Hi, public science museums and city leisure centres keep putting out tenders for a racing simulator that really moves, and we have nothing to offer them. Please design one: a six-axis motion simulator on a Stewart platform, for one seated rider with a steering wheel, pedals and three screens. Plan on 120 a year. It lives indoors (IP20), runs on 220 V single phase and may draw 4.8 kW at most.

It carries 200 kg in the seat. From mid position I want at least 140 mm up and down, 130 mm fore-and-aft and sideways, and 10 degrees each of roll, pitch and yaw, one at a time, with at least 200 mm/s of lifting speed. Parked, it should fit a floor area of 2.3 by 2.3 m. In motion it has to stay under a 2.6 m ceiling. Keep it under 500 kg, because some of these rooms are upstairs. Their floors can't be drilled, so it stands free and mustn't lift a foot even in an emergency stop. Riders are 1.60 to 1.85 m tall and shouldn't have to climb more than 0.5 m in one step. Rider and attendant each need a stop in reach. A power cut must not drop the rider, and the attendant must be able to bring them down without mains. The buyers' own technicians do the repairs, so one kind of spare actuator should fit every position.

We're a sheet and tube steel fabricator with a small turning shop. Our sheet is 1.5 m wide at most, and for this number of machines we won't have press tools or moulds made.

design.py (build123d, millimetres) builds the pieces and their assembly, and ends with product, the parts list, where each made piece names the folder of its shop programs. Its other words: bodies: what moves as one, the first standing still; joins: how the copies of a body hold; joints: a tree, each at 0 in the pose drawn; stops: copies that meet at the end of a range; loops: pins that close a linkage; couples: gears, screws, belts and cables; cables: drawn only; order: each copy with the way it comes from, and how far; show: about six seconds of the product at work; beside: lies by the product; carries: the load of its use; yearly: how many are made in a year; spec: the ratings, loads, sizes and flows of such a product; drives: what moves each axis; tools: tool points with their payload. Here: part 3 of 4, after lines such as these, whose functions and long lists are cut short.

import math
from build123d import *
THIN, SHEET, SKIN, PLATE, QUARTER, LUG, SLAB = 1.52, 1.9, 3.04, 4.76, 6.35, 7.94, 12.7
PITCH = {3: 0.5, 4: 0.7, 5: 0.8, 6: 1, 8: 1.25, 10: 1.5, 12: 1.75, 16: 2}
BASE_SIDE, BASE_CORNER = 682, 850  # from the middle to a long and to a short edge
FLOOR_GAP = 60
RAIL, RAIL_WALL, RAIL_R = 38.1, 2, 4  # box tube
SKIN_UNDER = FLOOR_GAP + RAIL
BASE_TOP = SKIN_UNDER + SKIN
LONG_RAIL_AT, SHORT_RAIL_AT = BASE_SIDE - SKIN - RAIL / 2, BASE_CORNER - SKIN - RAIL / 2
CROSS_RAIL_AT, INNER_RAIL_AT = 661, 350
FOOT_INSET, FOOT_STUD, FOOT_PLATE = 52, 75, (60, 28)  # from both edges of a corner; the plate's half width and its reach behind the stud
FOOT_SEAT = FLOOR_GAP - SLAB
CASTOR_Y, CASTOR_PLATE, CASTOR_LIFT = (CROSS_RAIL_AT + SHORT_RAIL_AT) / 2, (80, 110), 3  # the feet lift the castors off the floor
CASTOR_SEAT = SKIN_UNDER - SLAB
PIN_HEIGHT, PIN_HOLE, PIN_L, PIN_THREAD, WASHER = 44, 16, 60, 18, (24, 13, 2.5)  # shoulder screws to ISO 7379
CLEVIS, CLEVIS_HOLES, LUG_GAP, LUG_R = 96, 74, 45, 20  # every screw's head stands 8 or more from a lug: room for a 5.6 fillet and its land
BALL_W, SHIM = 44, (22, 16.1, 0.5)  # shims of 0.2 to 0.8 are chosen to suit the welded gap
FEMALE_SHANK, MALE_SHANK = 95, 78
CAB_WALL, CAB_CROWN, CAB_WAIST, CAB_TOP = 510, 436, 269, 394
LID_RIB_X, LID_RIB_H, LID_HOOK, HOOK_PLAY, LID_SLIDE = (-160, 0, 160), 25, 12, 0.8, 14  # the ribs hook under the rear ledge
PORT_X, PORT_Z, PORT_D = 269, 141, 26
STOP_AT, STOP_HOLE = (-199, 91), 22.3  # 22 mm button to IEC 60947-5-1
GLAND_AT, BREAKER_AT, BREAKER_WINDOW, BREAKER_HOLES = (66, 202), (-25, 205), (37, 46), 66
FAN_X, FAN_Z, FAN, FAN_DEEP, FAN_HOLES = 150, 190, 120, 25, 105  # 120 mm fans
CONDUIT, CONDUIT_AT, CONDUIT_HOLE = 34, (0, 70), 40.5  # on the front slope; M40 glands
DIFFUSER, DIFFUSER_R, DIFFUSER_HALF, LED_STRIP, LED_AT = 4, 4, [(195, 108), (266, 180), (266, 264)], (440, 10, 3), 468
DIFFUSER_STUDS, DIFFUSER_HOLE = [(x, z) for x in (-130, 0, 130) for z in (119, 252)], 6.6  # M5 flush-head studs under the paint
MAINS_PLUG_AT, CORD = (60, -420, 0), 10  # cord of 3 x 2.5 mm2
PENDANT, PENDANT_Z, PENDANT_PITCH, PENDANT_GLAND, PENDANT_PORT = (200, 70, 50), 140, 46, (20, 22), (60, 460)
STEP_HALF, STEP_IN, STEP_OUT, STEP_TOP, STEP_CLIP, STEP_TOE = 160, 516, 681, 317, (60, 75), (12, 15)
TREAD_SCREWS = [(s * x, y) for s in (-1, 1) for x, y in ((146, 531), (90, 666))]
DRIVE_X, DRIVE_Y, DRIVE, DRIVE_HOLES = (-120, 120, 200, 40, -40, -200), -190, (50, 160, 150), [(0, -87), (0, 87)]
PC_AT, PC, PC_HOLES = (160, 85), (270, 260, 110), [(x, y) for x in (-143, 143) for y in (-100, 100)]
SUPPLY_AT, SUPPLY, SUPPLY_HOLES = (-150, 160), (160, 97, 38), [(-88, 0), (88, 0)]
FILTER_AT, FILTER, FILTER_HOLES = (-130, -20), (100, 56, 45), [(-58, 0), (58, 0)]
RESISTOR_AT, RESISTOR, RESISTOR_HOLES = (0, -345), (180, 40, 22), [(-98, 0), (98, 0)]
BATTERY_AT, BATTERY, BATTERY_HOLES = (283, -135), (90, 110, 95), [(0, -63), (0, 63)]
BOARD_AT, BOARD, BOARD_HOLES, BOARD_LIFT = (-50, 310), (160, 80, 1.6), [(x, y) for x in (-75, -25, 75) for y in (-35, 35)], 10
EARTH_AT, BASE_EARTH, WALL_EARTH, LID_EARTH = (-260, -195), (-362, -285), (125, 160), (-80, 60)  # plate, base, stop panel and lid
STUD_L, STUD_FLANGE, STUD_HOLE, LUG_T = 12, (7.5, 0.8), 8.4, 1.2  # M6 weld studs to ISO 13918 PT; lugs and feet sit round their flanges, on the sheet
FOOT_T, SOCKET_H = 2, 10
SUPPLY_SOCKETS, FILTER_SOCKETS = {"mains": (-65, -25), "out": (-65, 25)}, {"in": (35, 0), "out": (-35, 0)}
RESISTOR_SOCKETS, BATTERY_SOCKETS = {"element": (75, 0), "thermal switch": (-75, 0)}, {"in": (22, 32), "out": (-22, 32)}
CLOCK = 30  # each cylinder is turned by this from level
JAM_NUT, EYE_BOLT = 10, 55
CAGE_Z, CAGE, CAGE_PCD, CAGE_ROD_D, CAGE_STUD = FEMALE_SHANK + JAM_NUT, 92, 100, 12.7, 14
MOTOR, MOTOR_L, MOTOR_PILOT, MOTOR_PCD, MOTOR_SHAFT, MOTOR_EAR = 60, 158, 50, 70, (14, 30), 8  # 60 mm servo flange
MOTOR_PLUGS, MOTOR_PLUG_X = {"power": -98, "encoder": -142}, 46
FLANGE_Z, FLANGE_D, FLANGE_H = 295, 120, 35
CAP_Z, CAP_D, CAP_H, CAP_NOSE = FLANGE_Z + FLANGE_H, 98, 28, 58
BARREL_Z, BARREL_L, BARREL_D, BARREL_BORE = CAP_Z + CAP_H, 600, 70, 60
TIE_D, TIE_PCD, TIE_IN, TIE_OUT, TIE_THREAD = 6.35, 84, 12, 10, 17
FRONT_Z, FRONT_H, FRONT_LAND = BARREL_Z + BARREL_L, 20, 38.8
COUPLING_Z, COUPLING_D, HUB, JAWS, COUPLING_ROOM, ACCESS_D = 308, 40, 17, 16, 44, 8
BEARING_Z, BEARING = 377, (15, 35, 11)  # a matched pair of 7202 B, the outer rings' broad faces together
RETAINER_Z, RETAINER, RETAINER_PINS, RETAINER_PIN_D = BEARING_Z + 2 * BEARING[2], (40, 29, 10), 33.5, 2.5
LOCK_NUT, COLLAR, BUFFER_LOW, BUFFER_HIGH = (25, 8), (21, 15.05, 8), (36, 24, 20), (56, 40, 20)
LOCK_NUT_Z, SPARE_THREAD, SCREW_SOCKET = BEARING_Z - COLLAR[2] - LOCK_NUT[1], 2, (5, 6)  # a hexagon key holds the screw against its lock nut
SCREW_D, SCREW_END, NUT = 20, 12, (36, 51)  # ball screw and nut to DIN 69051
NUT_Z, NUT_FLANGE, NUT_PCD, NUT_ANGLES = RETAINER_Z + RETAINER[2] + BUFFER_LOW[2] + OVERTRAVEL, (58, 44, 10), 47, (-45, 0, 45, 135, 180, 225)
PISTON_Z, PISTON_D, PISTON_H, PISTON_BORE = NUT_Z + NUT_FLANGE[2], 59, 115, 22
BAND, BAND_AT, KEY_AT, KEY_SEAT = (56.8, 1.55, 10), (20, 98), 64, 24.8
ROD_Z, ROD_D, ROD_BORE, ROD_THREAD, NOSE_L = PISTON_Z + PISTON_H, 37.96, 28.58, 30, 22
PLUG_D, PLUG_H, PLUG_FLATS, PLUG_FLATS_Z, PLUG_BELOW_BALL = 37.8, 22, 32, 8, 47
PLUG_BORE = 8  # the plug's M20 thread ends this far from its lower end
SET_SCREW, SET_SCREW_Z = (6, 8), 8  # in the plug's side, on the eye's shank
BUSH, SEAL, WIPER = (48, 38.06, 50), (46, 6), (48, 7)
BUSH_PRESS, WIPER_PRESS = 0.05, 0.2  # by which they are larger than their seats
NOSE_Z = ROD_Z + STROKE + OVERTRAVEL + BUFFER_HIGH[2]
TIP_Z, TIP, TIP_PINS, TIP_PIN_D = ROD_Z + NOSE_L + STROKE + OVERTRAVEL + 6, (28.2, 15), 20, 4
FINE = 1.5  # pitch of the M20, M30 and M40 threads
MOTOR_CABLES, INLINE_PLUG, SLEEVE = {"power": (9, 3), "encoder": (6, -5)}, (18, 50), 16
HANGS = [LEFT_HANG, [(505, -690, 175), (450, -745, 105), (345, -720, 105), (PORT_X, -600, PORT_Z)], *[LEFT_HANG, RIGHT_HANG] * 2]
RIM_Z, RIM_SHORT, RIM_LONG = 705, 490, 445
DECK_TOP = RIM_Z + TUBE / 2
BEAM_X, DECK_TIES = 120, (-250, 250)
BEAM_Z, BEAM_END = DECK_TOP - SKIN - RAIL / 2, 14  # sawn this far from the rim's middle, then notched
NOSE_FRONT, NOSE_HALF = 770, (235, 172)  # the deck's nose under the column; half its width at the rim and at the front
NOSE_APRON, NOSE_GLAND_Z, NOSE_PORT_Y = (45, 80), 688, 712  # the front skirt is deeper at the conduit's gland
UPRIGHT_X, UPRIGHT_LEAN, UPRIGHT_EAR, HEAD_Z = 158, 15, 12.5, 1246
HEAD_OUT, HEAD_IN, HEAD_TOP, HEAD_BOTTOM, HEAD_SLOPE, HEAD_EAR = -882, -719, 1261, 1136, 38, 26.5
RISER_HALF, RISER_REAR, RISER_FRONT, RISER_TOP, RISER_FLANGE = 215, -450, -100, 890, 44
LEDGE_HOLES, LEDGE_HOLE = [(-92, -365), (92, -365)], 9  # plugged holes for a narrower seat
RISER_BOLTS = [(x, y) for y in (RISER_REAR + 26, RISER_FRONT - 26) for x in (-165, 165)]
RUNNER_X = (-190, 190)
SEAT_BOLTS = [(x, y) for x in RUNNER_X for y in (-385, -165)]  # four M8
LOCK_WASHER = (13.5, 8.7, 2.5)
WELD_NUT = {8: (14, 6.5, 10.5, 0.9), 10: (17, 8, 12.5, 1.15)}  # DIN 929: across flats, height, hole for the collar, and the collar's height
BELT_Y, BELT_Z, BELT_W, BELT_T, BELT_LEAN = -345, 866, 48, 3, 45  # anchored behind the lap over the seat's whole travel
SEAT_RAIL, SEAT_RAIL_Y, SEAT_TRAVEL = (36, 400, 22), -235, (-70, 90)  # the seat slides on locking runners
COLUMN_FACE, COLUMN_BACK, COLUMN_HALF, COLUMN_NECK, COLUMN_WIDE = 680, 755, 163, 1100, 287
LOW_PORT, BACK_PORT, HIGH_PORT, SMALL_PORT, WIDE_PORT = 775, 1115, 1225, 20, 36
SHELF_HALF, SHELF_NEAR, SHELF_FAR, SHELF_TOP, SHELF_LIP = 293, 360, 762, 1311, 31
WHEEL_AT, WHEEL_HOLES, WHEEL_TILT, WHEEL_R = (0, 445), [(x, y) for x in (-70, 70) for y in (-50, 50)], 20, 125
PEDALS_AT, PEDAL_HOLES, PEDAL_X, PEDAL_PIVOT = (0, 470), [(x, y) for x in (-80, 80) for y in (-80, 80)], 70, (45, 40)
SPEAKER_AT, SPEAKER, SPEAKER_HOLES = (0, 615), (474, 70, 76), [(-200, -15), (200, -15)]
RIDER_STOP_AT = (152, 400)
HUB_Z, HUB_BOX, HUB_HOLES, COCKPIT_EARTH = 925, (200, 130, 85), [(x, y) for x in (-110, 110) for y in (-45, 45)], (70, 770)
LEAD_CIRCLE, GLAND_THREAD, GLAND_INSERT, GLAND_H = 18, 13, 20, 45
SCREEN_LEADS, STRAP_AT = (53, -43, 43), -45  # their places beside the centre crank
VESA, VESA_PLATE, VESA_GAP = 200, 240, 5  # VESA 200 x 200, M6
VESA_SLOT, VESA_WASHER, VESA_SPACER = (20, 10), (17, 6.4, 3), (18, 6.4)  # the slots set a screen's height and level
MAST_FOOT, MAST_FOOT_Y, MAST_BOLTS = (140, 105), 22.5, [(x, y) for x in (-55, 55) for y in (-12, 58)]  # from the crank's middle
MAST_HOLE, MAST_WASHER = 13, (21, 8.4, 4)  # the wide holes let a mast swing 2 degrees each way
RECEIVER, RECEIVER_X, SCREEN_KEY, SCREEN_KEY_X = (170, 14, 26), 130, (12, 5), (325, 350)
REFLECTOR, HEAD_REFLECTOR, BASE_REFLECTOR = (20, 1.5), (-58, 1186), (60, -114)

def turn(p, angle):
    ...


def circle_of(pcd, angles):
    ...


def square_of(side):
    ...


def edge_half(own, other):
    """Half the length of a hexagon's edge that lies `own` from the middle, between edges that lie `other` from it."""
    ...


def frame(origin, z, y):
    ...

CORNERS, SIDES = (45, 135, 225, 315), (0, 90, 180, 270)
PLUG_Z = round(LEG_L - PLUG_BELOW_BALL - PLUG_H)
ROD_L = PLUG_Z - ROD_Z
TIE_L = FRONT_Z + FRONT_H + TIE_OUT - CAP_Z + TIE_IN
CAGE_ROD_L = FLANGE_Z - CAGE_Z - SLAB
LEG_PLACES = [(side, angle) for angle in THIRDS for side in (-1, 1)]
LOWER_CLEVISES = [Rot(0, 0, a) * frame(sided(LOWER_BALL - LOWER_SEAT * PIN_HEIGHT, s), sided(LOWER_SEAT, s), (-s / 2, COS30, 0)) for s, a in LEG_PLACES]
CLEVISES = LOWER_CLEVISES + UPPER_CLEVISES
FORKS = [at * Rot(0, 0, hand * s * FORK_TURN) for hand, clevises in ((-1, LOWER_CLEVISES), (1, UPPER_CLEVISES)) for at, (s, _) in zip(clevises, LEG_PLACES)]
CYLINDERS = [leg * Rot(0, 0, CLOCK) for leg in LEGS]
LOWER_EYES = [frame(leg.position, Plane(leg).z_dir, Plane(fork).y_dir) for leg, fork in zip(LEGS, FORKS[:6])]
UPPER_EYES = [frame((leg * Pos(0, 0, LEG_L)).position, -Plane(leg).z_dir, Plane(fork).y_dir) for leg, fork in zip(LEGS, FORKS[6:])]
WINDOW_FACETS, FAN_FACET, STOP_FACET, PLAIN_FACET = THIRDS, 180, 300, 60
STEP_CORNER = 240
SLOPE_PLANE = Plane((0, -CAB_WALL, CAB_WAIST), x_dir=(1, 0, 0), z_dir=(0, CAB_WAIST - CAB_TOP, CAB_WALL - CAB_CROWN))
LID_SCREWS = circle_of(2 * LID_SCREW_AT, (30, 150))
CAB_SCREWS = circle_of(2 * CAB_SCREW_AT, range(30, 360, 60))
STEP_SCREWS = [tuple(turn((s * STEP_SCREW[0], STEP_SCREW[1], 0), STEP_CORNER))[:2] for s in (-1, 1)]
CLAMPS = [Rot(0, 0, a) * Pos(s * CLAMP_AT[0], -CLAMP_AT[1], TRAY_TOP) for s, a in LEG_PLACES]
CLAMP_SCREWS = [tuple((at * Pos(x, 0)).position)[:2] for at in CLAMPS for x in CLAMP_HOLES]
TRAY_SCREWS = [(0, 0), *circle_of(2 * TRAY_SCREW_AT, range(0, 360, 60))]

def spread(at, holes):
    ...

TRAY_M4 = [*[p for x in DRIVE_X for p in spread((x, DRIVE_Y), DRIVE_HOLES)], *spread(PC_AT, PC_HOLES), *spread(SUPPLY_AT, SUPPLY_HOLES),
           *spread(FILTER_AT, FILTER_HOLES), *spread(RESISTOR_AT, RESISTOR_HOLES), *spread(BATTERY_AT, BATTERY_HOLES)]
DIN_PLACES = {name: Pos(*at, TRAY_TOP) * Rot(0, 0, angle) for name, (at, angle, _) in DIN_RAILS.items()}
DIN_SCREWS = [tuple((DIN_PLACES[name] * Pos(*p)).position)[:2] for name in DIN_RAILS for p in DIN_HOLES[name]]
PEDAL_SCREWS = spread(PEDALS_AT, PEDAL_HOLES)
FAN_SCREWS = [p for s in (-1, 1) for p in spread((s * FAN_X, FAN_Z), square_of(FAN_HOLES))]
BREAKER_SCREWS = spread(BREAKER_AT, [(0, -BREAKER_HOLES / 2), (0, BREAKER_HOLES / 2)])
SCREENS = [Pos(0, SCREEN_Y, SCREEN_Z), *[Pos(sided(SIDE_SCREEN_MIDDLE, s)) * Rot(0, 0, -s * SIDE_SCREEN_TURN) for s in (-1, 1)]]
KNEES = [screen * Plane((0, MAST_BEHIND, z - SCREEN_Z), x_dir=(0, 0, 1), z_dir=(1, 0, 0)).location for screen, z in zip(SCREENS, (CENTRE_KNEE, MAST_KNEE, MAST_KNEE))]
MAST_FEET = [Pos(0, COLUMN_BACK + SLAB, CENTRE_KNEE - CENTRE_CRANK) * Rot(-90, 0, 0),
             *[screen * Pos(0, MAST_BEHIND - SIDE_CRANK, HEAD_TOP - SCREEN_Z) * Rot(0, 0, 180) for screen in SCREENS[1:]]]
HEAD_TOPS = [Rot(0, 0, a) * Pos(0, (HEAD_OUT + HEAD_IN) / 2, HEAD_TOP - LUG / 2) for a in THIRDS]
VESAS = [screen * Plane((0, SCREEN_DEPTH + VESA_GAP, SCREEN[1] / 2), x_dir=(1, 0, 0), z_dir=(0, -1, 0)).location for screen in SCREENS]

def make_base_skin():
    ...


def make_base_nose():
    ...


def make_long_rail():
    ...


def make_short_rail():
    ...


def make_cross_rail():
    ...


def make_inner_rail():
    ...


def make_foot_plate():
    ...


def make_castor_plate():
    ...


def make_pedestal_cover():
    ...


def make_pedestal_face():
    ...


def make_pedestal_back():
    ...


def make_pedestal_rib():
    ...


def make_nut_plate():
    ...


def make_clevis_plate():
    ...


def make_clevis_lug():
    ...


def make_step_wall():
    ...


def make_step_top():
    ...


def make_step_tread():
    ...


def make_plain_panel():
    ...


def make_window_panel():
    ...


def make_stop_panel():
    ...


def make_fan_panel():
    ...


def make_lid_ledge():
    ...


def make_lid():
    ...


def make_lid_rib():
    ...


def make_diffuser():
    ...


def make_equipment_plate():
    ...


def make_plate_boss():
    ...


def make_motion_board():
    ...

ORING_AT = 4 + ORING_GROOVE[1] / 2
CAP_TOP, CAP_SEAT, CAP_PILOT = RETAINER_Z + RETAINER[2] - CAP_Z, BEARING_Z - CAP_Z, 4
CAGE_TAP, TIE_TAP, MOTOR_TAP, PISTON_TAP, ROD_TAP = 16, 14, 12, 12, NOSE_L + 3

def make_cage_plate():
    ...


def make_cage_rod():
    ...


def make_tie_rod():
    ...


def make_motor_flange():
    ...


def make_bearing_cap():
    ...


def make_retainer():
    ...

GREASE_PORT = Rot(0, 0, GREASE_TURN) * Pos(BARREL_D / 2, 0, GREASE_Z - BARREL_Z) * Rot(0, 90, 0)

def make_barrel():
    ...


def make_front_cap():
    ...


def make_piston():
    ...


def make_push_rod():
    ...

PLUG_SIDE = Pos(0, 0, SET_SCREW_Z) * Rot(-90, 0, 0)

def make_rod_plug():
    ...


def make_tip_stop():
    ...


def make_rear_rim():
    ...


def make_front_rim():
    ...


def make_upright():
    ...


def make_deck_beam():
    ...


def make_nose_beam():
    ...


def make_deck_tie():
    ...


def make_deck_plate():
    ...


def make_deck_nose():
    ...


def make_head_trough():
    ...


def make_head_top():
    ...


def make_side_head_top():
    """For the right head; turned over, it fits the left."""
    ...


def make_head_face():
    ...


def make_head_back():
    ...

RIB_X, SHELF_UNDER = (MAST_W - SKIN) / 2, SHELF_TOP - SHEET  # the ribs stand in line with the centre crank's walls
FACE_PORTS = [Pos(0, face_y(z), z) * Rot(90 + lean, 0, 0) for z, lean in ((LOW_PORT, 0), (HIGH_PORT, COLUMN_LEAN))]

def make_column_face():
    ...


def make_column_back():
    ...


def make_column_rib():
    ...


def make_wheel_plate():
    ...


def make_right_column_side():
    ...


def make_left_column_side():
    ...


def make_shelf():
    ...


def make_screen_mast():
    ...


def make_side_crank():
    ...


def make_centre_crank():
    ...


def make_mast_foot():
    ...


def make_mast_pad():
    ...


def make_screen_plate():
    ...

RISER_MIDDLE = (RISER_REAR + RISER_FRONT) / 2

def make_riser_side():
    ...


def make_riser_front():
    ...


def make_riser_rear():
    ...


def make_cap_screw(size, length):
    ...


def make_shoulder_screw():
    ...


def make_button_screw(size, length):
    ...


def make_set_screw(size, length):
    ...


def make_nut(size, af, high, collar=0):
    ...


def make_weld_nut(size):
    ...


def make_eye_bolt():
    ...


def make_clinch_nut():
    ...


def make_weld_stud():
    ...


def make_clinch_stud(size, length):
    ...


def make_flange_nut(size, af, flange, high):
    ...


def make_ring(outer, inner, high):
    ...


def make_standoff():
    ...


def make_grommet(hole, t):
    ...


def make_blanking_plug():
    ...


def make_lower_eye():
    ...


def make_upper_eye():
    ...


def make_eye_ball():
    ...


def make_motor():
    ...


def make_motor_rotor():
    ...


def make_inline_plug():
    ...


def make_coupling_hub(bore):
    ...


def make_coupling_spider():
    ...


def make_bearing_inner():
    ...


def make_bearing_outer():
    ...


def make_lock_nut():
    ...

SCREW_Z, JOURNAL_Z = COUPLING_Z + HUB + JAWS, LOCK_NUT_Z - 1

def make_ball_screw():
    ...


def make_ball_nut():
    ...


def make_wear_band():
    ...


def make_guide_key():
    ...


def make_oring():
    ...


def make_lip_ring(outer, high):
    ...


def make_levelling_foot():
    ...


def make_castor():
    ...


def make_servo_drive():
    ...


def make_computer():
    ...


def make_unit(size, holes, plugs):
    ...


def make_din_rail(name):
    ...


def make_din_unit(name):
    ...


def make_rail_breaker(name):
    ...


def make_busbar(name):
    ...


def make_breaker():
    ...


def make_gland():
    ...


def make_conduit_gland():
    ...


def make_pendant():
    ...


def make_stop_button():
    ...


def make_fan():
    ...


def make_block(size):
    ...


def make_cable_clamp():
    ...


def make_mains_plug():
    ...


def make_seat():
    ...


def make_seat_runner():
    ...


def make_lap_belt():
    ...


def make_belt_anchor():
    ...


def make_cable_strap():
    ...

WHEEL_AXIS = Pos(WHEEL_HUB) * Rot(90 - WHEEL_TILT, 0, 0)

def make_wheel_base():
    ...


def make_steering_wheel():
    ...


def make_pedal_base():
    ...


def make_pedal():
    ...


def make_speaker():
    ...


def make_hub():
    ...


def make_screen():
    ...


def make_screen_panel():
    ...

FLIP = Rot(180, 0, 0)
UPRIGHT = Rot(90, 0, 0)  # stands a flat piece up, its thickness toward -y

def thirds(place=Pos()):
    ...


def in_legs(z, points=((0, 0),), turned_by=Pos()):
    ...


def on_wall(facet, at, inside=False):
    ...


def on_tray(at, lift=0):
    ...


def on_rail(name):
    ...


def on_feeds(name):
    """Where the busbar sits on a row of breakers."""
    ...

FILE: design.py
def motor_lead(k, plug):
    """Corners of a cable from the motor of leg k to just outside its port."""
    (side, angle), (d, in_port) = LEG_PLACES[k], MOTOR_CABLES[plug]
    apart = [(22 * side, 0, 0), *[(in_port * side, 8, 0)] * 3] if plug == "encoder" else [(in_port * side, 0, 0)] * 4
    return [*[(CYLINDERS[k] * Pos(x, 0, FLANGE_Z + MOTOR_PLUGS[plug])).position for x in (MOTOR_PLUG_X, MOTOR_PLUG_X + 4.5 * d)],
            *[turn(Vector(p) + shift, angle) for p, shift in zip(HANGS[k], apart)]]


INLINE_PLUGS = [Plane((a + b) / 2, z_dir=b - a).location for a, b in (motor_lead(k, "power")[1:3] for k in range(6))]
ROD_PLUGS = [at * Rot(0, 0, 90 * (1 - s) - CLOCK - 30 * s) for at, (s, _) in zip(in_legs(PLUG_Z), LEG_PLACES)]  # their set screws face outward
FOOT_Y = BASE_CORNER - FOOT_INSET
FEET = [Rot(0, 0, a) * Pos(s * edge_half(FOOT_Y, BASE_SIDE - FOOT_INSET), FOOT_Y, 0) * Rot(0, 0, -30 * s) for s, a in LEG_PLACES]
STEP = Rot(0, 0, STEP_CORNER)
PINS = [fork * Pos(0, 0, PIN_HEIGHT) * UPRIGHT for fork in FORKS]  # z points outward along the pin
PIN_SEAT = LUG_GAP / 2 + LUG
PORTS = [on_wall(a, (s * PORT_X, PORT_Z)) for s, a in LEG_PLACES]
STOP_BUTTONS = [Rot(0, 0, STOP_FACET) * SLOPE_PLANE.location * Pos(*STOP_AT), Pos(*RIDER_STOP_AT, SHELF_TOP)]
STOP_SHEETS, LEGEND_T = (THIN, SHEET), 1
PENDANT_PLACE = Pos(0, BASE_CORNER, PENDANT_Z) * Rot(0, 0, 180) * UPRIGHT
PENDANT_INLET = Pos(*PENDANT_PORT, SKIN_UNDER) * FLIP
CONDUIT_ENDS = [Rot(0, 0, FAN_FACET) * SLOPE_PLANE.location * Pos(*CONDUIT_AT), Pos(0, NOSE_FRONT, NOSE_GLAND_Z) * Rot(-90, 0, 0)]
COLUMN_MIDDLE = (COLUMN_FACE + COLUMN_BACK) / 2
COLUMN_OUTSIDE = Pos(0, COLUMN_BACK, 0) * Rot(0, 0, 180) * UPRIGHT
HUB_PLACE = COLUMN_OUTSIDE * Pos(0, HUB_Z)
EARTHS = [on_tray(EARTH_AT), Pos(*BASE_EARTH, BASE_TOP), on_wall(STOP_FACET, WALL_EARTH, True) * FLIP, Pos(*LID_EARTH, CAB_TOP - THIN) * Rot(0, 0, 90) * FLIP,
          COLUMN_OUTSIDE * Pos(*COCKPIT_EARTH)]
# Weld studs, with the thickness that each nut clamps
STUDS = [*[(at, LUG_T) for at in EARTHS[1:]], *[(HUB_PLACE * Pos(x, y), FOOT_T) for x, y in HUB_HOLES]]
WHEEL_PLACE = Pos(*WHEEL_AT, SHELF_TOP)
PEDAL_PLACES = [Pos(*PEDALS_AT, DECK_TOP) * Pos(x, *PEDAL_PIVOT) * Rot(-20, 0, 0) for x in (-PEDAL_X, PEDAL_X)]
BELT_PLACE = Pos(0, BELT_Y, BELT_Z) * Rot(-BELT_LEAN, 0, 0)
BELT_ANCHORS = [BELT_PLACE * frame((s * RISER_HALF, 0, 0), (s, 0, 0), (0, 0, 1)) for s in (-1, 1)]
REFLECTORS = [Pos(HEAD_REFLECTOR[0], HEAD_OUT - SKIN, HEAD_REFLECTOR[1]) * UPRIGHT, LOWER_CLEVISES[0] * Pos(*BASE_REFLECTOR)]

if __name__ == "__main__":
    long_rail, short_rail, cross_rail, inner_rail = make_long_rail(), make_short_rail(), make_cross_rail(), make_inner_rail()
    levelling_foot, foot_nut, castor_plate, lid_rib = make_levelling_foot(), make_nut(16, 24, 8), make_castor_plate(), make_lid_rib()
    foot_plate, castor, nut_plate, clevis_plate, clevis_lug = make_foot_plate(), make_castor(), make_nut_plate(), make_clevis_plate(), make_clevis_lug()
    pedestal_cover, pedestal_face, pedestal_back, pedestal_rib = make_pedestal_cover(), make_pedestal_face(), make_pedestal_back(), make_pedestal_rib()
    window_panel, diffuser, led_strip, fan, clinch_nut = make_window_panel(), make_diffuser(), make_block(LED_STRIP), make_fan(), make_clinch_nut()
    port_grommet, small_grommet = make_grommet(PORT_D, THIN), make_grommet(SMALL_PORT, SHEET)
    conduit_gland, conduit_nut, diffuser_stud, diffuser_nut = make_conduit_gland(), make_nut(40, 50, 7), make_clinch_stud(5, 15), make_flange_nut(5, 8, 11.8, 7.1)
    stop_button, stop_legend, stop_nut = make_stop_button(), make_ring(38, STOP_HOLE, LEGEND_T), make_nut(22, 27, 6)
    inline_plug, cable_clamp, earth_lug = make_inline_plug(), make_cable_clamp(), make_ring(15, STUD_HOLE, LUG_T)
    servo_drive, standoff, plate_boss, flange_nut = make_servo_drive(), make_standoff(), make_plate_boss(), make_flange_nut(6, 10, 14.2, 6)
    shim, weld_stud, nut_m4, belt_anchor, strap = make_ring(*SHIM), make_weld_stud(), make_nut(4, 7, 3.2, 1.8), make_belt_anchor(), make_cable_strap()
    m3x6, m4x8, m4x35, m5x4, m6x10, m6x12, mast_screw = [make_button_screw(*size) for size in ((3, 6), (4, 8), (4, 35), (5, 4), (6, 10), (6, 12), (8, 20))]
    m5x16, m6x20, m8x16, m8x25 = make_cap_screw(5, 16), make_cap_screw(6, 20), make_cap_screw(8, 16), make_cap_screw(8, 25)
    m10x25, joint_pin, m10x16, m6x16 = make_cap_screw(10, 25), make_shoulder_screw(), make_cap_screw(10, 16), make_cap_screw(6, 16)
    nut_m6, nut_m8, nut_m10, nut_m12, washer = make_nut(6, 10, 5.2, 1.8), make_weld_nut(8), make_weld_nut(10), make_nut(12, 18, 10.8, 3.6), make_ring(*WASHER)
    jam_nut, eye_bolt, lower_eye, upper_eye, eye_ball = make_nut(20, 30, JAM_NUT), make_eye_bolt(), make_lower_eye(), make_upper_eye(), make_eye_ball()
    cage_plate, cage_rod, motor, motor_rotor, motor_flange = make_cage_plate(), make_cage_rod(), make_motor(), make_motor_rotor(), make_motor_flange()
    motor_hub, screw_hub, spider = make_coupling_hub(MOTOR_SHAFT[0]), make_coupling_hub(SCREW_END), make_coupling_spider()
    bearing_cap, bearing_inner, bearing_outer, lock_nut, retainer = make_bearing_cap(), make_bearing_inner(), make_bearing_outer(), make_lock_nut(), make_retainer()
    ball_screw, ball_nut, piston, wear_band, guide_key, tip_stop = make_ball_screw(), make_ball_nut(), make_piston(), make_wear_band(), make_guide_key(), make_tip_stop()
    push_rod, rod_plug, barrel, tie_rod, front_cap, oring = make_push_rod(), make_rod_plug(), make_barrel(), make_tie_rod(), make_front_cap(), make_oring()
    lower_buffer, upper_buffer, bush = make_ring(*BUFFER_LOW), make_ring(*BUFFER_HIGH), make_ring(BUSH[0] + BUSH_PRESS, *BUSH[1:])
    rod_seal, wiper, collar = make_lip_ring(*SEAL), make_lip_ring(WIPER[0] + WIPER_PRESS, WIPER[1]), make_ring(*COLLAR)
    upright, deck_beam, deck_tie, nose_beam = make_upright(), make_deck_beam(), make_deck_tie(), make_nose_beam()
    mast_foot, mast_washer, screen_washer = make_mast_foot(), make_ring(*MAST_WASHER), make_ring(*VESA_WASHER)
    head_trough, side_head_top, head_face, head_back = make_head_trough(), make_side_head_top(), make_head_face(), make_head_back()
    riser_side, screen_mast, side_crank, screen_plate = make_riser_side(), make_screen_mast(), make_side_crank(), make_screen_plate()
    screen, screen_panel, screen_spacer, pedal, reflector = make_screen(), make_screen_panel(), make_ring(*VESA_SPACER, VESA_GAP), make_pedal(), make_ring(REFLECTOR[0], 0, REFLECTOR[1])
    column_rib, lock_washer, m8x20, rail_z = make_column_rib(), make_ring(*LOCK_WASHER), make_cap_screw(8, 20), FLOOR_GAP + RAIL / 2
    gland, gland_nut, drive_breaker, branch_breaker = make_gland(), make_nut(16, 22, 5), make_rail_breaker("Drive breaker"), make_rail_breaker("Branch breaker")
    seat_runner, set_screw, blanking_plug = make_seat_runner(), make_set_screw(*SET_SCREW), make_blanking_plug()
    assembly = Compound(children=[
        make_base_skin(),  # Base skin-1
        make_base_nose(),  # Base nose-1
        *[at * long_rail for at in thirds(Pos(0, -LONG_RAIL_AT, rail_z))],  # Long rail
        *[at * short_rail for at in thirds(Pos(0, SHORT_RAIL_AT, rail_z))],  # Short rail
        *[at * cross_rail for at in thirds(Pos(0, CROSS_RAIL_AT, rail_z))],  # Cross rail
        *[at * inner_rail for at in thirds(Pos(0, -INNER_RAIL_AT, rail_z))],  # Inner rail
        *[at * Pos(0, 0, FOOT_SEAT) * foot_plate for at in FEET],  # Foot plate
        *[at * levelling_foot for at in FEET],  # Levelling foot
        *[at * Pos(0, 0, FOOT_SEAT) * FLIP * foot_nut for at in FEET],  # Foot nut
        *[at * castor_plate for at in thirds(Pos(0, CASTOR_Y, CASTOR_SEAT))],  # Castor plate
        *[at * castor for at in thirds(Pos(0, CASTOR_Y, 0))],  # Castor
        *[at * pedestal_cover for at in thirds()],  # Pedestal cover
        *[at * pedestal_face for at in thirds()],  # Pedestal face
        *[at * pedestal_back for at in thirds()],  # Pedestal back
        *[at * pedestal_rib for at in thirds()],  # Pedestal rib
        *[at * Pos(0, 0, -PLATE - SLAB) * nut_plate for at in CLEVISES],  # Nut plate
        *[at * clevis_plate for at in CLEVISES],  # Clevis plate
        *[at * Pos(0, 0, z) * clevis_lug for at in PINS for z in (LUG_GAP / 2, -PIN_SEAT)],  # Clevis lug
        *[at * Pos(x, y, LUG) * m10x25 for at in CLEVISES for x, y in square_of(CLEVIS_HOLES)],  # Clevis screw
        *[at * Pos(0, 0, PIN_SEAT) * joint_pin for at in PINS],  # Joint pin
        *[at * Pos(0, 0, z) * shim for at in PINS for z in (BALL_W / 2, -LUG_GAP / 2)],  # Joint shim
        *[at * Pos(0, 0, -PIN_SEAT) * FLIP * washer for at in PINS],  # Joint washer
        *[at * Pos(0, 0, -PIN_SEAT - WASHER[2]) * FLIP * nut_m12 for at in PINS],  # Joint nut
        STEP * make_step_wall(),  # Step wall-1
        STEP * make_step_top(),  # Step top-1
        STEP * Pos(0, 0, STEP_TOP - SHEET) * make_step_tread(),  # Step tread-1
        *[STEP * Pos(x, y, STEP_TOP) * m4x8 for x, y in TREAD_SCREWS],  # Tread screw
        *[at * window_panel for at in thirds()],  # Window panel
        Rot(0, 0, PLAIN_FACET) * make_plain_panel(),  # Plain panel-1
        Rot(0, 0, FAN_FACET) * make_fan_panel(),  # Fan panel-1
        Rot(0, 0, STOP_FACET) * make_stop_panel(),  # Stop panel-1
        Pos(0, 0, CAB_TOP - THIN - SKIN) * make_lid_ledge(),  # Lid ledge-1
        Pos(0, 0, CAB_TOP - THIN) * make_lid(),  # Lid-1
        *[Pos(x, 0, CAB_TOP - THIN) * lid_rib for x in LID_RIB_X],  # Lid rib
        *[Pos(x, y, CAB_TOP) * m6x10 for x, y in LID_SCREWS],  # Lid screw
        *[Pos(x, y, CAB_TOP - THIN - SKIN) * FLIP * clinch_nut for x, y in LID_SCREWS],  # Ledge nut
        *[Pos(x, y, BASE_TOP + t) * clinch_nut for points, t in ((CAB_SCREWS, THIN), (STEP_SCREWS, SHEET)) for x, y in points],  # Clinch nut
        *[Pos(x, y, SKIN_UNDER) * FLIP * m6x10 for x, y in CAB_SCREWS + STEP_SCREWS],  # Base screw
        *[on_wall(a, (0, 0), True) * Pos(0, 0, -DIFFUSER) * diffuser for a in WINDOW_FACETS],  # Diffuser
        *[on_wall(a, at) * FLIP * diffuser_stud for a in WINDOW_FACETS for at in DIFFUSER_STUDS],  # Diffuser stud
        *[on_wall(a, at, True) * Pos(0, 0, -DIFFUSER) * FLIP * diffuser_nut for a in WINDOW_FACETS for at in DIFFUSER_STUDS],  # Diffuser nut
        *[at * led_strip for at in thirds(Pos(0, -LED_AT, BASE_TOP))],  # LED strip
        *[at * port_grommet for at in PORTS],  # Motor cable grommet
        *[at * conduit_gland for at in CONDUIT_ENDS],  # Conduit gland
        *[at * Pos(0, 0, -t) * FLIP * conduit_nut for at, t in zip(CONDUIT_ENDS, (THIN, SKIN))],  # Conduit nut
        *[on_wall(FAN_FACET, (s * FAN_X, FAN_Z), True) * fan for s in (-1, 1)],  # Fan
        *[on_wall(FAN_FACET, at) * m4x35 for at in FAN_SCREWS],  # Fan screw
        *[on_wall(FAN_FACET, at, True) * Pos(0, 0, -FAN_DEEP) * FLIP * nut_m4 for at in FAN_SCREWS],  # Fan nut
        on_wall(STOP_FACET, BREAKER_AT, True) * make_breaker(),  # Main breaker-1
        *[on_wall(STOP_FACET, at) * m4x8 for at in BREAKER_SCREWS],  # Breaker screw
        on_wall(STOP_FACET, GLAND_AT) * gland,  # Mains gland-1
        on_wall(STOP_FACET, GLAND_AT, True) * FLIP * gland_nut,  # Gland nut-1
        Pos(MAINS_PLUG_AT) * make_mains_plug(),  # Mains plug-1
        *[at * stop_legend for at in STOP_BUTTONS],  # Stop collar
        *[at * Pos(0, 0, LEGEND_T) * stop_button for at in STOP_BUTTONS],  # Stop button
        *[at * Pos(0, 0, -t) * FLIP * stop_nut for at, t in zip(STOP_BUTTONS, STOP_SHEETS)],  # Stop button nut
        PENDANT_PLACE * make_pendant(),  # Pendant-1
        PENDANT_INLET * gland,  # Pendant gland-1
        Pos(*PENDANT_PORT, BASE_TOP) * gland_nut,  # Gland nut-2
        *[Pos(x, y, BASE_TOP) * plate_boss for x, y in TRAY_SCREWS],  # Plate boss
        on_tray((0, 0), -PLATE) * make_equipment_plate(),  # Equipment plate-1
        *[on_tray(at) * m5x16 for at in TRAY_SCREWS],  # Plate screw
        *[on_tray((x, DRIVE_Y)) * servo_drive for x in DRIVE_X],  # Servo drive
        on_tray(PC_AT) * make_computer(),  # Computer-1
        on_tray(SUPPLY_AT) * make_unit(SUPPLY, SUPPLY_HOLES, SUPPLY_SOCKETS.values()),  # Power supply-1
        on_tray(FILTER_AT) * make_unit(FILTER, FILTER_HOLES, FILTER_SOCKETS.values()),  # Mains filter-1
        on_tray(RESISTOR_AT) * make_unit(RESISTOR, RESISTOR_HOLES, RESISTOR_SOCKETS.values()),  # Braking resistor-1
        on_tray(BATTERY_AT) * make_unit(BATTERY, BATTERY_HOLES, BATTERY_SOCKETS.values()),  # Rescue battery-1
        *[at * cable_clamp for at in CLAMPS],  # Motor cable clamp
        *[on_tray(at, FOOT_T) * m4x8 for at in CLAMP_SCREWS],  # Clamp screw
        *[on_tray(at, FOOT_T) * m4x8 for at in TRAY_M4],  # Equipment screw
        DIN_PLACES["DIN rail"] * make_din_rail("DIN rail"),  # DIN rail-1
        DIN_PLACES["Breaker rail"] * make_din_rail("Breaker rail"),  # Breaker rail-1
        *[on_tray(at, 1) * m4x8 for at in DIN_SCREWS],  # Rail screw
        *[at * make_din_unit("Terminal block") for at in on_rail("Terminal block")],  # Terminal block
        *[at * make_din_unit("Contactor") for at in on_rail("Contactor")],  # Contactor
        *[at * make_din_unit("Safety relay") for at in on_rail("Safety relay")],  # Safety relay
        *[at * make_din_unit("Pendant terminals") for at in on_rail("Pendant terminals")],  # Pendant terminals
        *[at * make_din_unit("Earth terminals") for at in on_rail("Earth terminals")],  # Earth terminals
        *[at * drive_breaker for at in on_rail("Drive breaker")],  # Drive breaker
        *[at * branch_breaker for at in on_rail("Branch breaker")],  # Branch breaker
        on_feeds("Drive breaker") * make_busbar("Drive breaker"),  # Drive busbar-1
        on_feeds("Branch breaker") * make_busbar("Branch breaker"),  # Branch busbar-1
        *[at * earth_lug for at in EARTHS[1:]],  # Earth lug
        EARTHS[0] * make_ring(12, 4.3, LUG_T),  # Plate earth lug-1
        EARTHS[0] * Pos(0, 0, LUG_T) * m4x8,  # Earth screw-1
        *[at * weld_stud for at, _ in STUDS],  # Weld stud
        *[at * Pos(0, 0, t) * flange_nut for at, t in STUDS],  # Stud nut
        *[on_tray(at) * standoff for at in spread(BOARD_AT, BOARD_HOLES)],  # Board standoff
        on_tray(BOARD_AT, BOARD_LIFT) * make_motion_board(),  # Motion board-1
        *[on_tray(at, BOARD_LIFT + BOARD[2]) * m3x6 for at in spread(BOARD_AT, BOARD_HOLES)],  # Board screw
        *[at * eye_ball for at in PINS[:6]],  # Lower eye ball
        *[at * lower_eye for at in LOWER_EYES],  # Lower eye
        *[at * jam_nut for at in in_legs(FEMALE_SHANK)],  # Lower jam nut
        *[at * cage_plate for at in in_legs(CAGE_Z)],  # Cage plate
        *[at * eye_bolt for at in in_legs(CAGE_Z + SLAB)],  # Eye bolt
        *[at * m8x25 for at in in_legs(CAGE_Z, circle_of(CAGE_PCD, CORNERS), FLIP)],  # Cage screw
        *[at * cage_rod for at in in_legs(CAGE_Z + SLAB, circle_of(CAGE_PCD, CORNERS))],  # Cage rod
        *[at * motor for at in in_legs(FLANGE_Z)],  # Servo motor
        *[at * motor_rotor for at in in_legs(FLANGE_Z)],  # Motor rotor
        *[at * m5x16 for at in in_legs(FLANGE_Z - MOTOR_EAR, circle_of(MOTOR_PCD, CORNERS), FLIP)],  # Motor screw
        *[at * inline_plug for at in INLINE_PLUGS],  # In-line plug
        *[at * motor_flange for at in in_legs(FLANGE_Z)],  # Motor flange
        *[at * motor_hub for at in in_legs(COUPLING_Z)],  # Motor hub
        *[at * spider for at in in_legs(COUPLING_Z + HUB)],  # Coupling spider
        *[at * Rot(0, 0, 90) * screw_hub for at in in_legs(SCREW_Z + HUB, turned_by=FLIP)],  # Screw hub
        *[at * bearing_cap for at in in_legs(CAP_Z)],  # Bearing cap
        *[at * lock_nut for at in in_legs(LOCK_NUT_Z)],  # Bearing lock nut
        *[at * collar for at in in_legs(BEARING_Z - COLLAR[2])],  # Bearing collar
        *[at * Pos(0, 0, z) * bearing_inner for at in in_legs(BEARING_Z) for z in (0, BEARING[2])],  # Bearing inner ring
        *[at * Pos(0, 0, z) * bearing_outer for at in in_legs(BEARING_Z) for z in (0, BEARING[2])],  # Bearing outer ring
        *[at * retainer for at in in_legs(RETAINER_Z)],  # Bearing retainer
        *[at * lower_buffer for at in in_legs(RETAINER_Z + RETAINER[2])],  # Lower buffer
        *[at * ball_screw for at in CYLINDERS],  # Ball screw
        *[at * ball_nut for at in in_legs(NUT_Z)],  # Ball nut
        *[at * m6x20 for at in in_legs(NUT_Z, circle_of(NUT_PCD, NUT_ANGLES), FLIP)],  # Piston screw
        *[at * piston for at in in_legs(PISTON_Z)],  # Piston
        *[at * Pos(0, 0, z) * wear_band for at in in_legs(PISTON_Z) for z in BAND_AT],  # Wear band
        *[at * guide_key for at in in_legs(PISTON_Z + KEY_AT, [(0, KEY_SEAT)])],  # Guide key
        *[at * tip_stop for at in in_legs(TIP_Z)],  # Tip stop
        *[at * push_rod for at in in_legs(ROD_Z)],  # Push rod
        *[at * barrel for at in in_legs(BARREL_Z)],  # Barrel
        *[at * GREASE_PORT * m5x4 for at in in_legs(BARREL_Z)],  # Grease port screw
        *[at * Pos(0, 0, z) * oring for at in CYLINDERS for z in (BARREL_Z + ORING_AT, FRONT_Z - ORING_AT)],  # Barrel O-ring
        *[at * tie_rod for at in in_legs(CAP_Z - TIE_IN, circle_of(TIE_PCD, SIDES))],  # Tie rod
        *[at * front_cap for at in in_legs(FRONT_Z)],  # Front cap
        *[at * nut_m6 for at in in_legs(FRONT_Z + FRONT_H, circle_of(TIE_PCD, SIDES))],  # Tie nut
        *[at * upper_buffer for at in in_legs(NOSE_Z - BUFFER_HIGH[2])],  # Upper buffer
        *[at * bush for at in in_legs(NOSE_Z)],  # Rod bush
        *[at * rod_seal for at in in_legs(FRONT_Z + FRONT_H - WIPER[1] - SEAL[1])],  # Rod seal
        *[at * wiper for at in in_legs(FRONT_Z + FRONT_H - WIPER[1])],  # Rod wiper
        *[at * rod_plug for at in ROD_PLUGS],  # Rod plug
        *[at * PLUG_SIDE * Pos(0, 0, 20 / 2 + SET_SCREW[1]) * set_screw for at in ROD_PLUGS],  # Eye set screw
        *[at * jam_nut for at in in_legs(PLUG_Z + PLUG_H)],  # Upper jam nut
        *[at * upper_eye for at in UPPER_EYES],  # Upper eye
        *[at * eye_ball for at in PINS[6:]],  # Upper eye ball
        Pos(0, 0, RIM_Z) * make_rear_rim(),  # Rear rim-1
        Pos(0, 0, RIM_Z) * make_front_rim(),  # Front rim-1
        Pos(0, 0, DECK_TOP - SKIN) * make_deck_plate(),  # Deck plate-1
        *[Pos(s * BEAM_X, 0, BEAM_Z) * Rot(0, 0, 90) * deck_beam for s in (-1, 1)],  # Deck beam
        *[Pos(0, y, BEAM_Z) * deck_tie for y in DECK_TIES],  # Deck tie
        *[Pos(s * BEAM_X, 0, BEAM_Z) * Rot(0, 0, 90) * nose_beam for s in (-1, 1)],  # Nose beam
        make_deck_nose(),  # Deck nose-1
        Pos(0, NOSE_PORT_Y, DECK_TOP) * make_grommet(WIDE_PORT, SKIN),  # Nose grommet-1
        *[Rot(0, 0, a) * Pos(s * UPRIGHT_X, 0, 0) * upright for s, a in LEG_PLACES],  # Upright
        *[at * head_trough for at in thirds()],  # Head trough
        HEAD_TOPS[0] * make_head_top(),  # Head top-1
        *[at * Rot(0, over, 0) * side_head_top for at, over in zip(HEAD_TOPS[1:], (0, 180))],  # Side head top
        *[at * head_face for at in thirds(Pos(0, HEAD_OUT, 0) * UPRIGHT)],  # Head face
        *[at * head_back for at in thirds(Pos(0, HEAD_IN + SKIN, 0) * UPRIGHT)],  # Head back
        make_column_face(),  # Column face-1
        Pos(0, COLUMN_BACK, 0) * UPRIGHT * make_column_back(),  # Column back-1
        make_left_column_side(),  # Left column side-1
        make_right_column_side(),  # Right column side-1
        *[at * small_grommet for at in (*FACE_PORTS, COLUMN_OUTSIDE * Pos(0, BACK_PORT))],  # Column grommet
        COLUMN_OUTSIDE * Pos(0, LOW_PORT) * make_grommet(WIDE_PORT, SHEET),  # Hub grommet-1
        *[Pos(x, 0, 0) * column_rib for x in (-RIB_X, RIB_X)],  # Column rib
        Pos(0, 0, SHELF_UNDER - PLATE) * make_wheel_plate(),  # Wheel plate-1
        make_shelf(),  # Shelf-1

        MAST_FEET[0] * Pos(0, 0, -SLAB) * make_mast_pad(),  # Mast pad-1
        *[at * mast_foot for at in MAST_FEET],  # Mast foot
        *[at * Pos(x, y, QUARTER) * mast_washer for at in MAST_FEET for x, y in MAST_BOLTS],  # Mast washer
        *[at * Pos(x, y, QUARTER + MAST_WASHER[2]) * mast_screw for at in MAST_FEET for x, y in MAST_BOLTS],  # Mast screw
        KNEES[0] * Rot(0, 0, -45) * make_centre_crank(),  # Centre crank-1
        *[at * Rot(0, 0, -45) * side_crank for at in KNEES[1:]],  # Side crank
        *[at * screen_mast for at in KNEES],  # Screen mast
        *[at * screen_plate for at in VESAS],  # Screen plate
        *[at * Pos(x, y) * screen_spacer for at in VESAS for x, y in square_of(VESA)],  # Screen spacer
        *[at * Pos(x, y, -SKIN) * FLIP * screen_washer for at in VESAS for x, y in square_of(VESA)],  # Screen washer
        *[at * Pos(x, y, -SKIN - VESA_WASHER[2]) * FLIP * m6x20 for at in VESAS for x, y in square_of(VESA)],  # Screen screw
        *[at * screen for at in SCREENS],  # Screen
        *[at * screen_panel for at in SCREENS],  # Screen panel
        SCREENS[1] * Pos(RECEIVER_X, RECEIVER[1] / 2, -RECEIVER[2]) * make_block(RECEIVER),  # Remote receiver-1
        *[Pos(0, RISER_MIDDLE, 0) * Rot(0, 0, a) * riser_side for a in (0, 180)],  # Riser side
        make_riser_front(),  # Riser front-1
        make_riser_rear(),  # Riser rear-1
        *[Pos(x, y, DECK_TOP - SKIN) * FLIP * m8x16 for x, y in RISER_BOLTS],  # Riser screw
        *[Pos(x, y, DECK_TOP + SKIN) * nut_m8 for x, y in RISER_BOLTS],  # Riser nut
        *[Pos(x, y, RISER_TOP) * blanking_plug for x, y in LEDGE_HOLES],  # Blanking plug
        *[Pos(x, SEAT_RAIL_Y, RISER_TOP) * seat_runner for x in RUNNER_X],  # Seat runner
        make_seat(),  # Seat-1
        *[Pos(x, y, RISER_TOP - SKIN) * FLIP * lock_washer for x, y in SEAT_BOLTS],  # Seat lock washer
        *[Pos(x, y, RISER_TOP - SKIN - LOCK_WASHER[2]) * FLIP * m8x20 for x, y in SEAT_BOLTS],  # Seat screw
        BELT_PLACE * make_lap_belt(),  # Lap belt-1
        *[at * belt_anchor for at in BELT_ANCHORS],  # Belt anchor
        *[at * Pos(0, 0, BELT_T) * m10x16 for at in BELT_ANCHORS],  # Belt screw
        *[at * Pos(0, 0, -SKIN) * FLIP * nut_m10 for at in BELT_ANCHORS],  # Belt nut
        WHEEL_PLACE * make_wheel_base(),  # Wheel base-1
        WHEEL_PLACE * WHEEL_AXIS * make_steering_wheel(),  # Steering wheel-1
        Pos(*SPEAKER_AT, SHELF_TOP) * make_speaker(),  # Speaker-1
        *[Pos(x, y, SHELF_UNDER - PLATE) * FLIP * m6x16 for x, y in spread(WHEEL_AT, WHEEL_HOLES)],  # Wheel screw
        *[Pos(x, y, SHELF_UNDER) * FLIP * m6x12 for x, y in spread(SPEAKER_AT, SPEAKER_HOLES)],  # Speaker screw
        Pos(*PEDALS_AT, DECK_TOP) * make_pedal_base(),  # Pedal base-1
        *[at * pedal for at in PEDAL_PLACES],  # Pedal
        *[Pos(x, y, DECK_TOP - SKIN) * FLIP * m6x12 for x, y in PEDAL_SCREWS],  # Pedal screw
        HUB_PLACE * make_hub(),  # Cockpit hub-1
        KNEES[0] * Rot(0, 0, -45) * Pos(STRAP_AT, 0, 0) * strap,  # Cable strap-1
        *[at * reflector for at in REFLECTORS],  # Red reflector
    ])

# ======================================================================== product
WHITE, BLACK, ZINC, DARK = "white paint", "black anodised", "zinc steel", "blackened steel"
STEEL, PANEL, ALLOY, BRIGHT = "mild steel S235", "steel DC01", "aluminium 6061-T6", "free-cutting steel 11SMnPb30"


def made(material, finish, *names, **more):
    return {n: {"folder": n.lower().replace(" ", "_"), "material": material, "finish": finish, **more} for n in names}


def standard(code, finish, *names):
    return {n: {"bought": code, "finish": finish} for n in names}


def bought(what, material, finish, grams, **more):
    return {"bought": what, "material": material, "finish": finish, "grams": grams, **more}


def thread(male, d, z0, z1, pitch=None, at=(0, 0)):
    return {"male": male, "d": d, "pitch": pitch or PITCH[d], "from": [*at, z0], "to": [*at, z1]}


def nuts_in(points, d, z0, z1):
    return [thread(False, d, z0, z1, at=p) for p in points]


ROD_END = "high-misalignment rod end M20x1.5, bore 16, 30 degrees, %s"
SERVO = "AC servo motor 60 mm, 220 V 600 W, 1.91 N m (5.7 peak), 3000 rpm, with 24 V brake 3.2 N m and 17 bit multi-turn absolute encoder"
COUPLING = "backlash-free jaw coupling 40 x 50, 10 N m, clamp hubs 14 and 12"
# The rings' faces are ground to suit, so the pair has its light preload of about 80 N once retainer and lock nut clamp both stacks solid
THRUST = "angular contact ball bearing 7202 B, 15 x 35 x 11, one of a matched pair DB (back to back), light preload class GA, greased"
BALL_SCREW = "ball screw 20 x 5, C7, with flanged nut, grease duct and machined journals"
WHEEL_UNIT, PEDAL_UNIT = "force-feedback steering wheel 250 mm, USB, 24 V 50 W, with encoder", "sprung pedal set with potentiometers, USB 5 V"
SEAT_UNIT = "racing bucket seat, steel frame, foam and vinyl, on double-locking slide runners with a release lever, 160 mm in steps of 10"
BELT = "two-point lap belt with buckle and steel anchor plates"
TELEVISION = "39 inch LCD screen, 220 V 55 W, HDMI, VESA 200"

PIECES = {
    **made(STEEL, WHITE, "Base skin", "Base nose", "Long rail", "Short rail", "Cross rail", "Inner rail", "Foot plate", "Pedestal cover", "Pedestal face", "Pedestal back",
           "Pedestal rib", "Plate boss", "Column rib", "Wheel plate",
           "Nut plate", "Clevis plate", "Clevis lug", "Step top", "Lid ledge", "Rear rim", "Front rim", "Deck plate", "Deck beam", "Deck tie", "Upright",
           "Head trough", "Head top", "Head face", "Head back", "Centre crank", "Side crank", "Screen mast", "Screen plate", "Riser side", "Riser front", "Riser rear"),
    **made(PANEL, WHITE, "Step wall", "Window panel", "Plain panel", "Fan panel", "Stop panel", "Lid", "Column face", "Column back",
           "Left column side", "Right column side", "Shelf"),
    **made("aluminium 5052-H32", "dark grey anodised", "Step tread"),
    **made("PC", "#7fd0ff plastic", "Diffuser"),
    **made("aluminium 5052-H32", "aluminium", "Equipment plate"),
    **made("FR4", "green", "Motion board"),
    **made(ALLOY, BLACK, "Cage plate", "Motor flange", "Front cap"),
    **made(ALLOY, BLACK, "Bearing cap", threads=[thread(False, RETAINER[0], CAP_TOP, CAP_TOP - RETAINER[2], FINE)]),
    **made(ALLOY, "aluminium", "Piston", threads=[thread(True, ROD_THREAD, PISTON_H + 3, PISTON_H + NOSE_L, FINE)]),
    **made("aluminium 6063-T6", BLACK, "Barrel"),
    **made(BRIGHT, "chrome", "Cage rod", threads=[thread(True, 8, CAGE_ROD_L + 2.5, CAGE_ROD_L + CAGE_STUD), thread(False, 8, 0, CAGE_TAP)]),
    **made("steel C45", ZINC, "Tie rod", threads=[thread(True, 6, 0, TIE_THREAD), thread(True, 6, TIE_L, TIE_L - TIE_THREAD)]),
    **made(BRIGHT, DARK, "Bearing retainer", threads=[thread(True, RETAINER[0], 0, RETAINER[2], FINE)]),
    **made(BRIGHT, ZINC, "Rod plug", threads=[thread(True, ROD_THREAD, -3, -NOSE_L, FINE), thread(False, 20, PLUG_H, PLUG_BORE - NOSE_L, FINE)]),
    **made("steel C45", "chrome", "Push rod", threads=[thread(False, ROD_THREAD, 0, ROD_TAP, FINE), thread(False, ROD_THREAD, ROD_L, ROD_L - ROD_TAP, FINE)]),
    **made("phosphor bronze", "bronze", "Tip stop", threads=[thread(False, SCREW_END, 0, TIP[1])]),
    **made(STEEL, WHITE, "Castor plate", "Lid rib", "Deck nose", "Nose beam", "Side head top", "Mast foot", "Mast pad"),
    # Screws of legs, clevises and cockpit that have no lock nut or lock washer get medium thread lock, or a nylon patch where they go into a plastic case
    **standard("ISO4762 M10x25", DARK, "Clevis screw"),
    **standard("ISO4762 M10x16", DARK, "Belt screw"),
    **standard("ISO7089 M12", DARK, "Joint washer"),
    **standard("ISO7040 M12", DARK, "Joint nut"),
    **standard("ISO4762 M8x25", DARK, "Cage screw"),
    **standard("ISO4762 M8x20", DARK, "Seat screw"),
    **standard("ISO4762 M8x16", DARK, "Riser screw"),
    **standard("ISO7380 M8x20", ZINC, "Mast screw"),
    **standard("ISO4762 M6x20", DARK, "Piston screw"),
    **standard("ISO4762 M6x20", ZINC, "Screen screw"),
    **standard("ISO4762 M6x16", ZINC, "Wheel screw"),
    **standard("ISO4762 M5x16", DARK, "Motor screw", "Plate screw"),
    **standard("ISO4026 M6x8", DARK, "Eye set screw"),
    **standard("ISO7380 M6x12", ZINC, "Speaker screw", "Pedal screw"),
    **standard("ISO7380 M6x10", ZINC, "Lid screw", "Base screw"),
    **standard("ISO7380 M5x4", DARK, "Grease port screw"),  # it ends within the barrel's wall
    **standard("ISO7380 M4x35", ZINC, "Fan screw"),
    **standard("ISO7380 M4x8", ZINC, "Tread screw", "Breaker screw", "Equipment screw", "Clamp screw", "Rail screw", "Earth screw"),
    **standard("ISO7380 M3x6", ZINC, "Board screw"),
    **standard("ISO7040 M6", ZINC, "Tie nut"),
    **standard("ISO10511 M4", ZINC, "Fan nut"),
    **standard("ISO4035 M20x1.5", ZINC, "Lower jam nut", "Upper jam nut"),
    **standard("ISO4035 M16", ZINC, "Foot nut"),
    **standard("STUD M5x15", WHITE, "Diffuser stud"),
    **standard("CLINCH M6", ZINC, "Clinch nut", "Ledge nut"),
    **standard("GLAND M16", "black plastic", "Mains gland", "Pendant gland"),
    **standard("ORING 62x2", "black rubber", "Barrel O-ring"),
    "Joint pin": bought("socket shoulder screw ISO 7379 16 x 60, M12, 12.9, hardened and ground", "steel", DARK, 145, threads=[thread(True, 12, -PIN_L, -PIN_L - PIN_THREAD)]),
    "Seat lock washer": bought("wedge lock washer DIN 25201 M8, glued pair", "steel", ZINC, 1.5),
    "Joint shim": bought("shim ring DIN 988 16 x 22 x 0.5", "steel", "steel", 0.7),
    "Weld stud": bought("capacitor-discharge weld stud ISO 13918 PT M6x12", "steel", "steel", 2.6, threads=[thread(True, 6, STUD_FLANGE[1], STUD_L)]),
    "Stud nut": bought("serrated hexagon flange nut DIN 6923 M6", "steel", ZINC, 3.3, threads=[thread(False, 6, 0, 6)]),
    "Diffuser nut": bought("hexagon flange nut with nylon insert DIN 6926 M5", "steel", ZINC, 2.2, threads=[thread(False, 5, 0, 7.1)]),
    "Riser nut": bought("hexagon weld nut DIN 929 M8", "steel", WHITE, 6, threads=[thread(False, 8, -WELD_NUT[8][3], WELD_NUT[8][1])]),
    "Belt nut": bought("hexagon weld nut DIN 929 M10", "steel", WHITE, 11, threads=[thread(False, 10, -WELD_NUT[10][3], WELD_NUT[10][1])]),
    "Mast washer": bought("heavy washer DIN 7349 M8, 21 x 4", "steel", ZINC, 9.2),
    "Screen washer": bought("heavy washer DIN 7349 M6, 17 x 3", "steel", ZINC, 4.6),
    "Eye bolt": bought("hexagon bolt ISO 8676 M20x1.5x55, 10.9", "steel", DARK, 205, threads=[thread(True, 20, 0, -EYE_BOLT, FINE)]),
    "Lower eye": bought(ROD_END % "female", "steel", ZINC, 360, threads=[thread(False, 20, FEMALE_SHANK, FEMALE_SHANK - 44, FINE)]),
    "Lower eye ball": bought(ROD_END % "female", "steel", "chrome", 165),
    "Upper eye": bought(ROD_END % "male", "steel", ZINC, 260, threads=[thread(True, 20, MALE_SHANK, 33, FINE)]),
    "Upper eye ball": bought(ROD_END % "male", "steel", "chrome", 165),
    "Servo motor": bought(SERVO, "aluminium", "black paint", 1800),
    "Motor rotor": bought(SERVO, "steel", "steel", 450),
    "In-line plug": bought("keyed six-pole in-line plug and socket for the motor cable, 500 V 15 A", "PA6", "black plastic", 8),
    "Motor hub": bought(COUPLING, "aluminium", "aluminium", 65),
    "Screw hub": bought(COUPLING, "aluminium", "aluminium", 68),
    "Coupling spider": bought(COUPLING, "TPU", "red plastic", 10),
    "Bearing inner ring": bought(THRUST, "steel", "steel", 18),
    "Bearing outer ring": bought(THRUST, "steel", "steel", 28),
    "Bearing lock nut": bought("self-locking slotted shaft nut M15x1", "steel", DARK, 18, threads=[thread(False, BEARING[0], 0, LOCK_NUT[1], 1)]),
    "Bearing collar": bought("ground spacer collar for a ball screw's support, 15 x 21 x 8", "steel", DARK, 11),
    "Ball screw": bought(BALL_SCREW, "steel", "steel", 1200,
                         threads=[thread(True, BEARING[0], JOURNAL_Z, LOCK_NUT_Z + LOCK_NUT[1] + SPARE_THREAD, 1), thread(True, SCREW_END, TIP_Z, TIP_Z + TIP[1])]),
    "Ball nut": bought(BALL_SCREW, "steel", "steel", 350),
    "Lower buffer": bought("polyurethane buffer ring 36 x 24 x 20", "rubber", "#d98a1f rubber", 14),
    "Upper buffer": bought("polyurethane buffer ring 56 x 40 x 20", "rubber", "#d98a1f rubber", 29),
    "Wear band": bought("split wear band for bore 60, 1.55 x 9.8", "acetal (POM)", "#e6dcb4 plastic", 4, flexible=True),
    "Guide key": bought("parallel key DIN 6885 A 8 x 7 x 28, bronze", "phosphor bronze", "bronze", 13),
    "Rod bush": bought("graphite-plugged bronze bush 38 x 48 x 50", "phosphor bronze", "bronze", 270),
    "Rod seal": bought("rod seal 38 x 46 x 6, NBR", "rubber NBR", "black rubber", 4),
    "Rod wiper": bought("press-in wiper 38 x 48 x 7, NBR", "rubber NBR", "black rubber", 8),
    "Levelling foot": bought("levelling foot M16, 60 mm pad with a rubber sole, 10 kN", "steel", DARK, 310, threads=[thread(True, 16, 24, FOOT_STUD)]),
    "Castor": bought("swivel castor with a 63 mm polyurethane wheel, M12 stem, 200 kg", "steel", ZINC, 620, threads=[thread(True, 12, CASTOR_SEAT, CASTOR_SEAT + 12)]),
    "LED strip": bought("blue LED strip 24 V 4 W in a silicone sleeve, self-adhesive", "silicone", "#4060ff plastic", 15),
    "Motor cable clamp": bought("screw-down cable clamp with rubber insert, 17 x 9", "PA6", "black plastic", 25),
    "Conduit gland": bought("conduit gland M40x1.5 for 34 mm corrugated conduit, with a slit six-hole strain-relief insert", "PA6", "black plastic", 60,
                            threads=[thread(True, 40, 0, -GLAND_THREAD, FINE)]),
    "Conduit nut": bought("gland lock nut M40x1.5", "PA6", "black plastic", 8, threads=[thread(False, 40, 0, 7, FINE)]),
    "Cable strap": bought("hook-and-loop cable strap, 12 wide", "fabric", "black fabric", 2),
    "Motor cable grommet": bought("rubber grommet for a 26 mm hole", "rubber", "#c8d2ff rubber", 3),
    "Nose grommet": bought("rubber grommet for a 36 mm hole in 3 mm sheet", "rubber", "black rubber", 4),
    "Hub grommet": bought("rubber grommet for a 36 mm hole in 2 mm sheet", "rubber", "black rubber", 4),
    "Column grommet": bought("rubber grommet for a 20 mm hole", "rubber", "black rubber", 2),
    "Fan": bought("fan 120 x 25, 24 V 3 W", "PBT-GF30", "black plastic", 150),
    "Main breaker": bought("two-pole panel breaker 250 V 25 A with 30 mA leakage trip (main switch and fuse)", "PA6", "light grey plastic", 200,
                           threads=nuts_in([(0, s * BREAKER_HOLES / 2) for s in (-1, 1)], 4, 0, -9)),
    "Gland nut": bought("gland lock nut M16x1.5", "PA6", "black plastic", 2, threads=[thread(False, 16, 0, 5, 1.5)]),
    "Mains plug": bought("earthed mains plug 250 V 25 A", "PVC", "black plastic", 50),
    "Stop button": bought("emergency stop button 22 mm, two break contacts, 24 V", "PA6", "red plastic", 45, threads=[thread(True, 22, 0, -12, 1)]),
    "Stop collar": bought("collar for a 22 mm emergency stop", "ABS", "#e8c060 plastic", 1),
    "Stop button nut": bought("panel nut M22x1", "PA6", "black plastic", 2, threads=[thread(False, 22, 0, 6, 1)]),
    "Pendant": bought("pendant station 24 V with magnet back: emergency stop with two break contacts, reset button, spring-return key switch and seven-way selector",
                      "ABS", "#e8c020 plastic", 480),
    "Screen spacer": bought("aluminium spacer 18 x 6.4 x 5", "aluminium", "aluminium", 3),
    "Board standoff": bought("hexagon standoff M3x10, male and female", "brass", "brass", 2, threads=[thread(True, 3, 0, -5), thread(False, 3, BOARD_LIFT, BOARD_LIFT - 6)]),
    "Servo drive": bought("AC servo drive 220 V 750 W, 4.5 A (13 A peak), CANopen, with separate logic supply, brake output, dynamic brake, braking chopper and safe torque off",
                          "PC-ABS V0", "dark grey plastic", 1150),
    "Computer": bought("game computer with a three-output graphics card, 220 V 350 W", "steel", "black paint", 6000),
    "Power supply": bought("enclosed power supply 220 V to 24 V 6.5 A, 150 W", "aluminium", "aluminium", 600),
    "Mains filter": bought("mains filter 250 V 30 A", "steel", "steel", 400),
    "Braking resistor": bought("aluminium-clad braking resistor 50 ohm 200 W, with thermal switch", "aluminium", "aluminium", 350),
    "Rescue battery": bought("24 V back-up unit: sealed lead battery 1.3 Ah with its charger, deep-discharge protection and 2 A fuse", "ABS V0", "dark grey plastic", 1500),
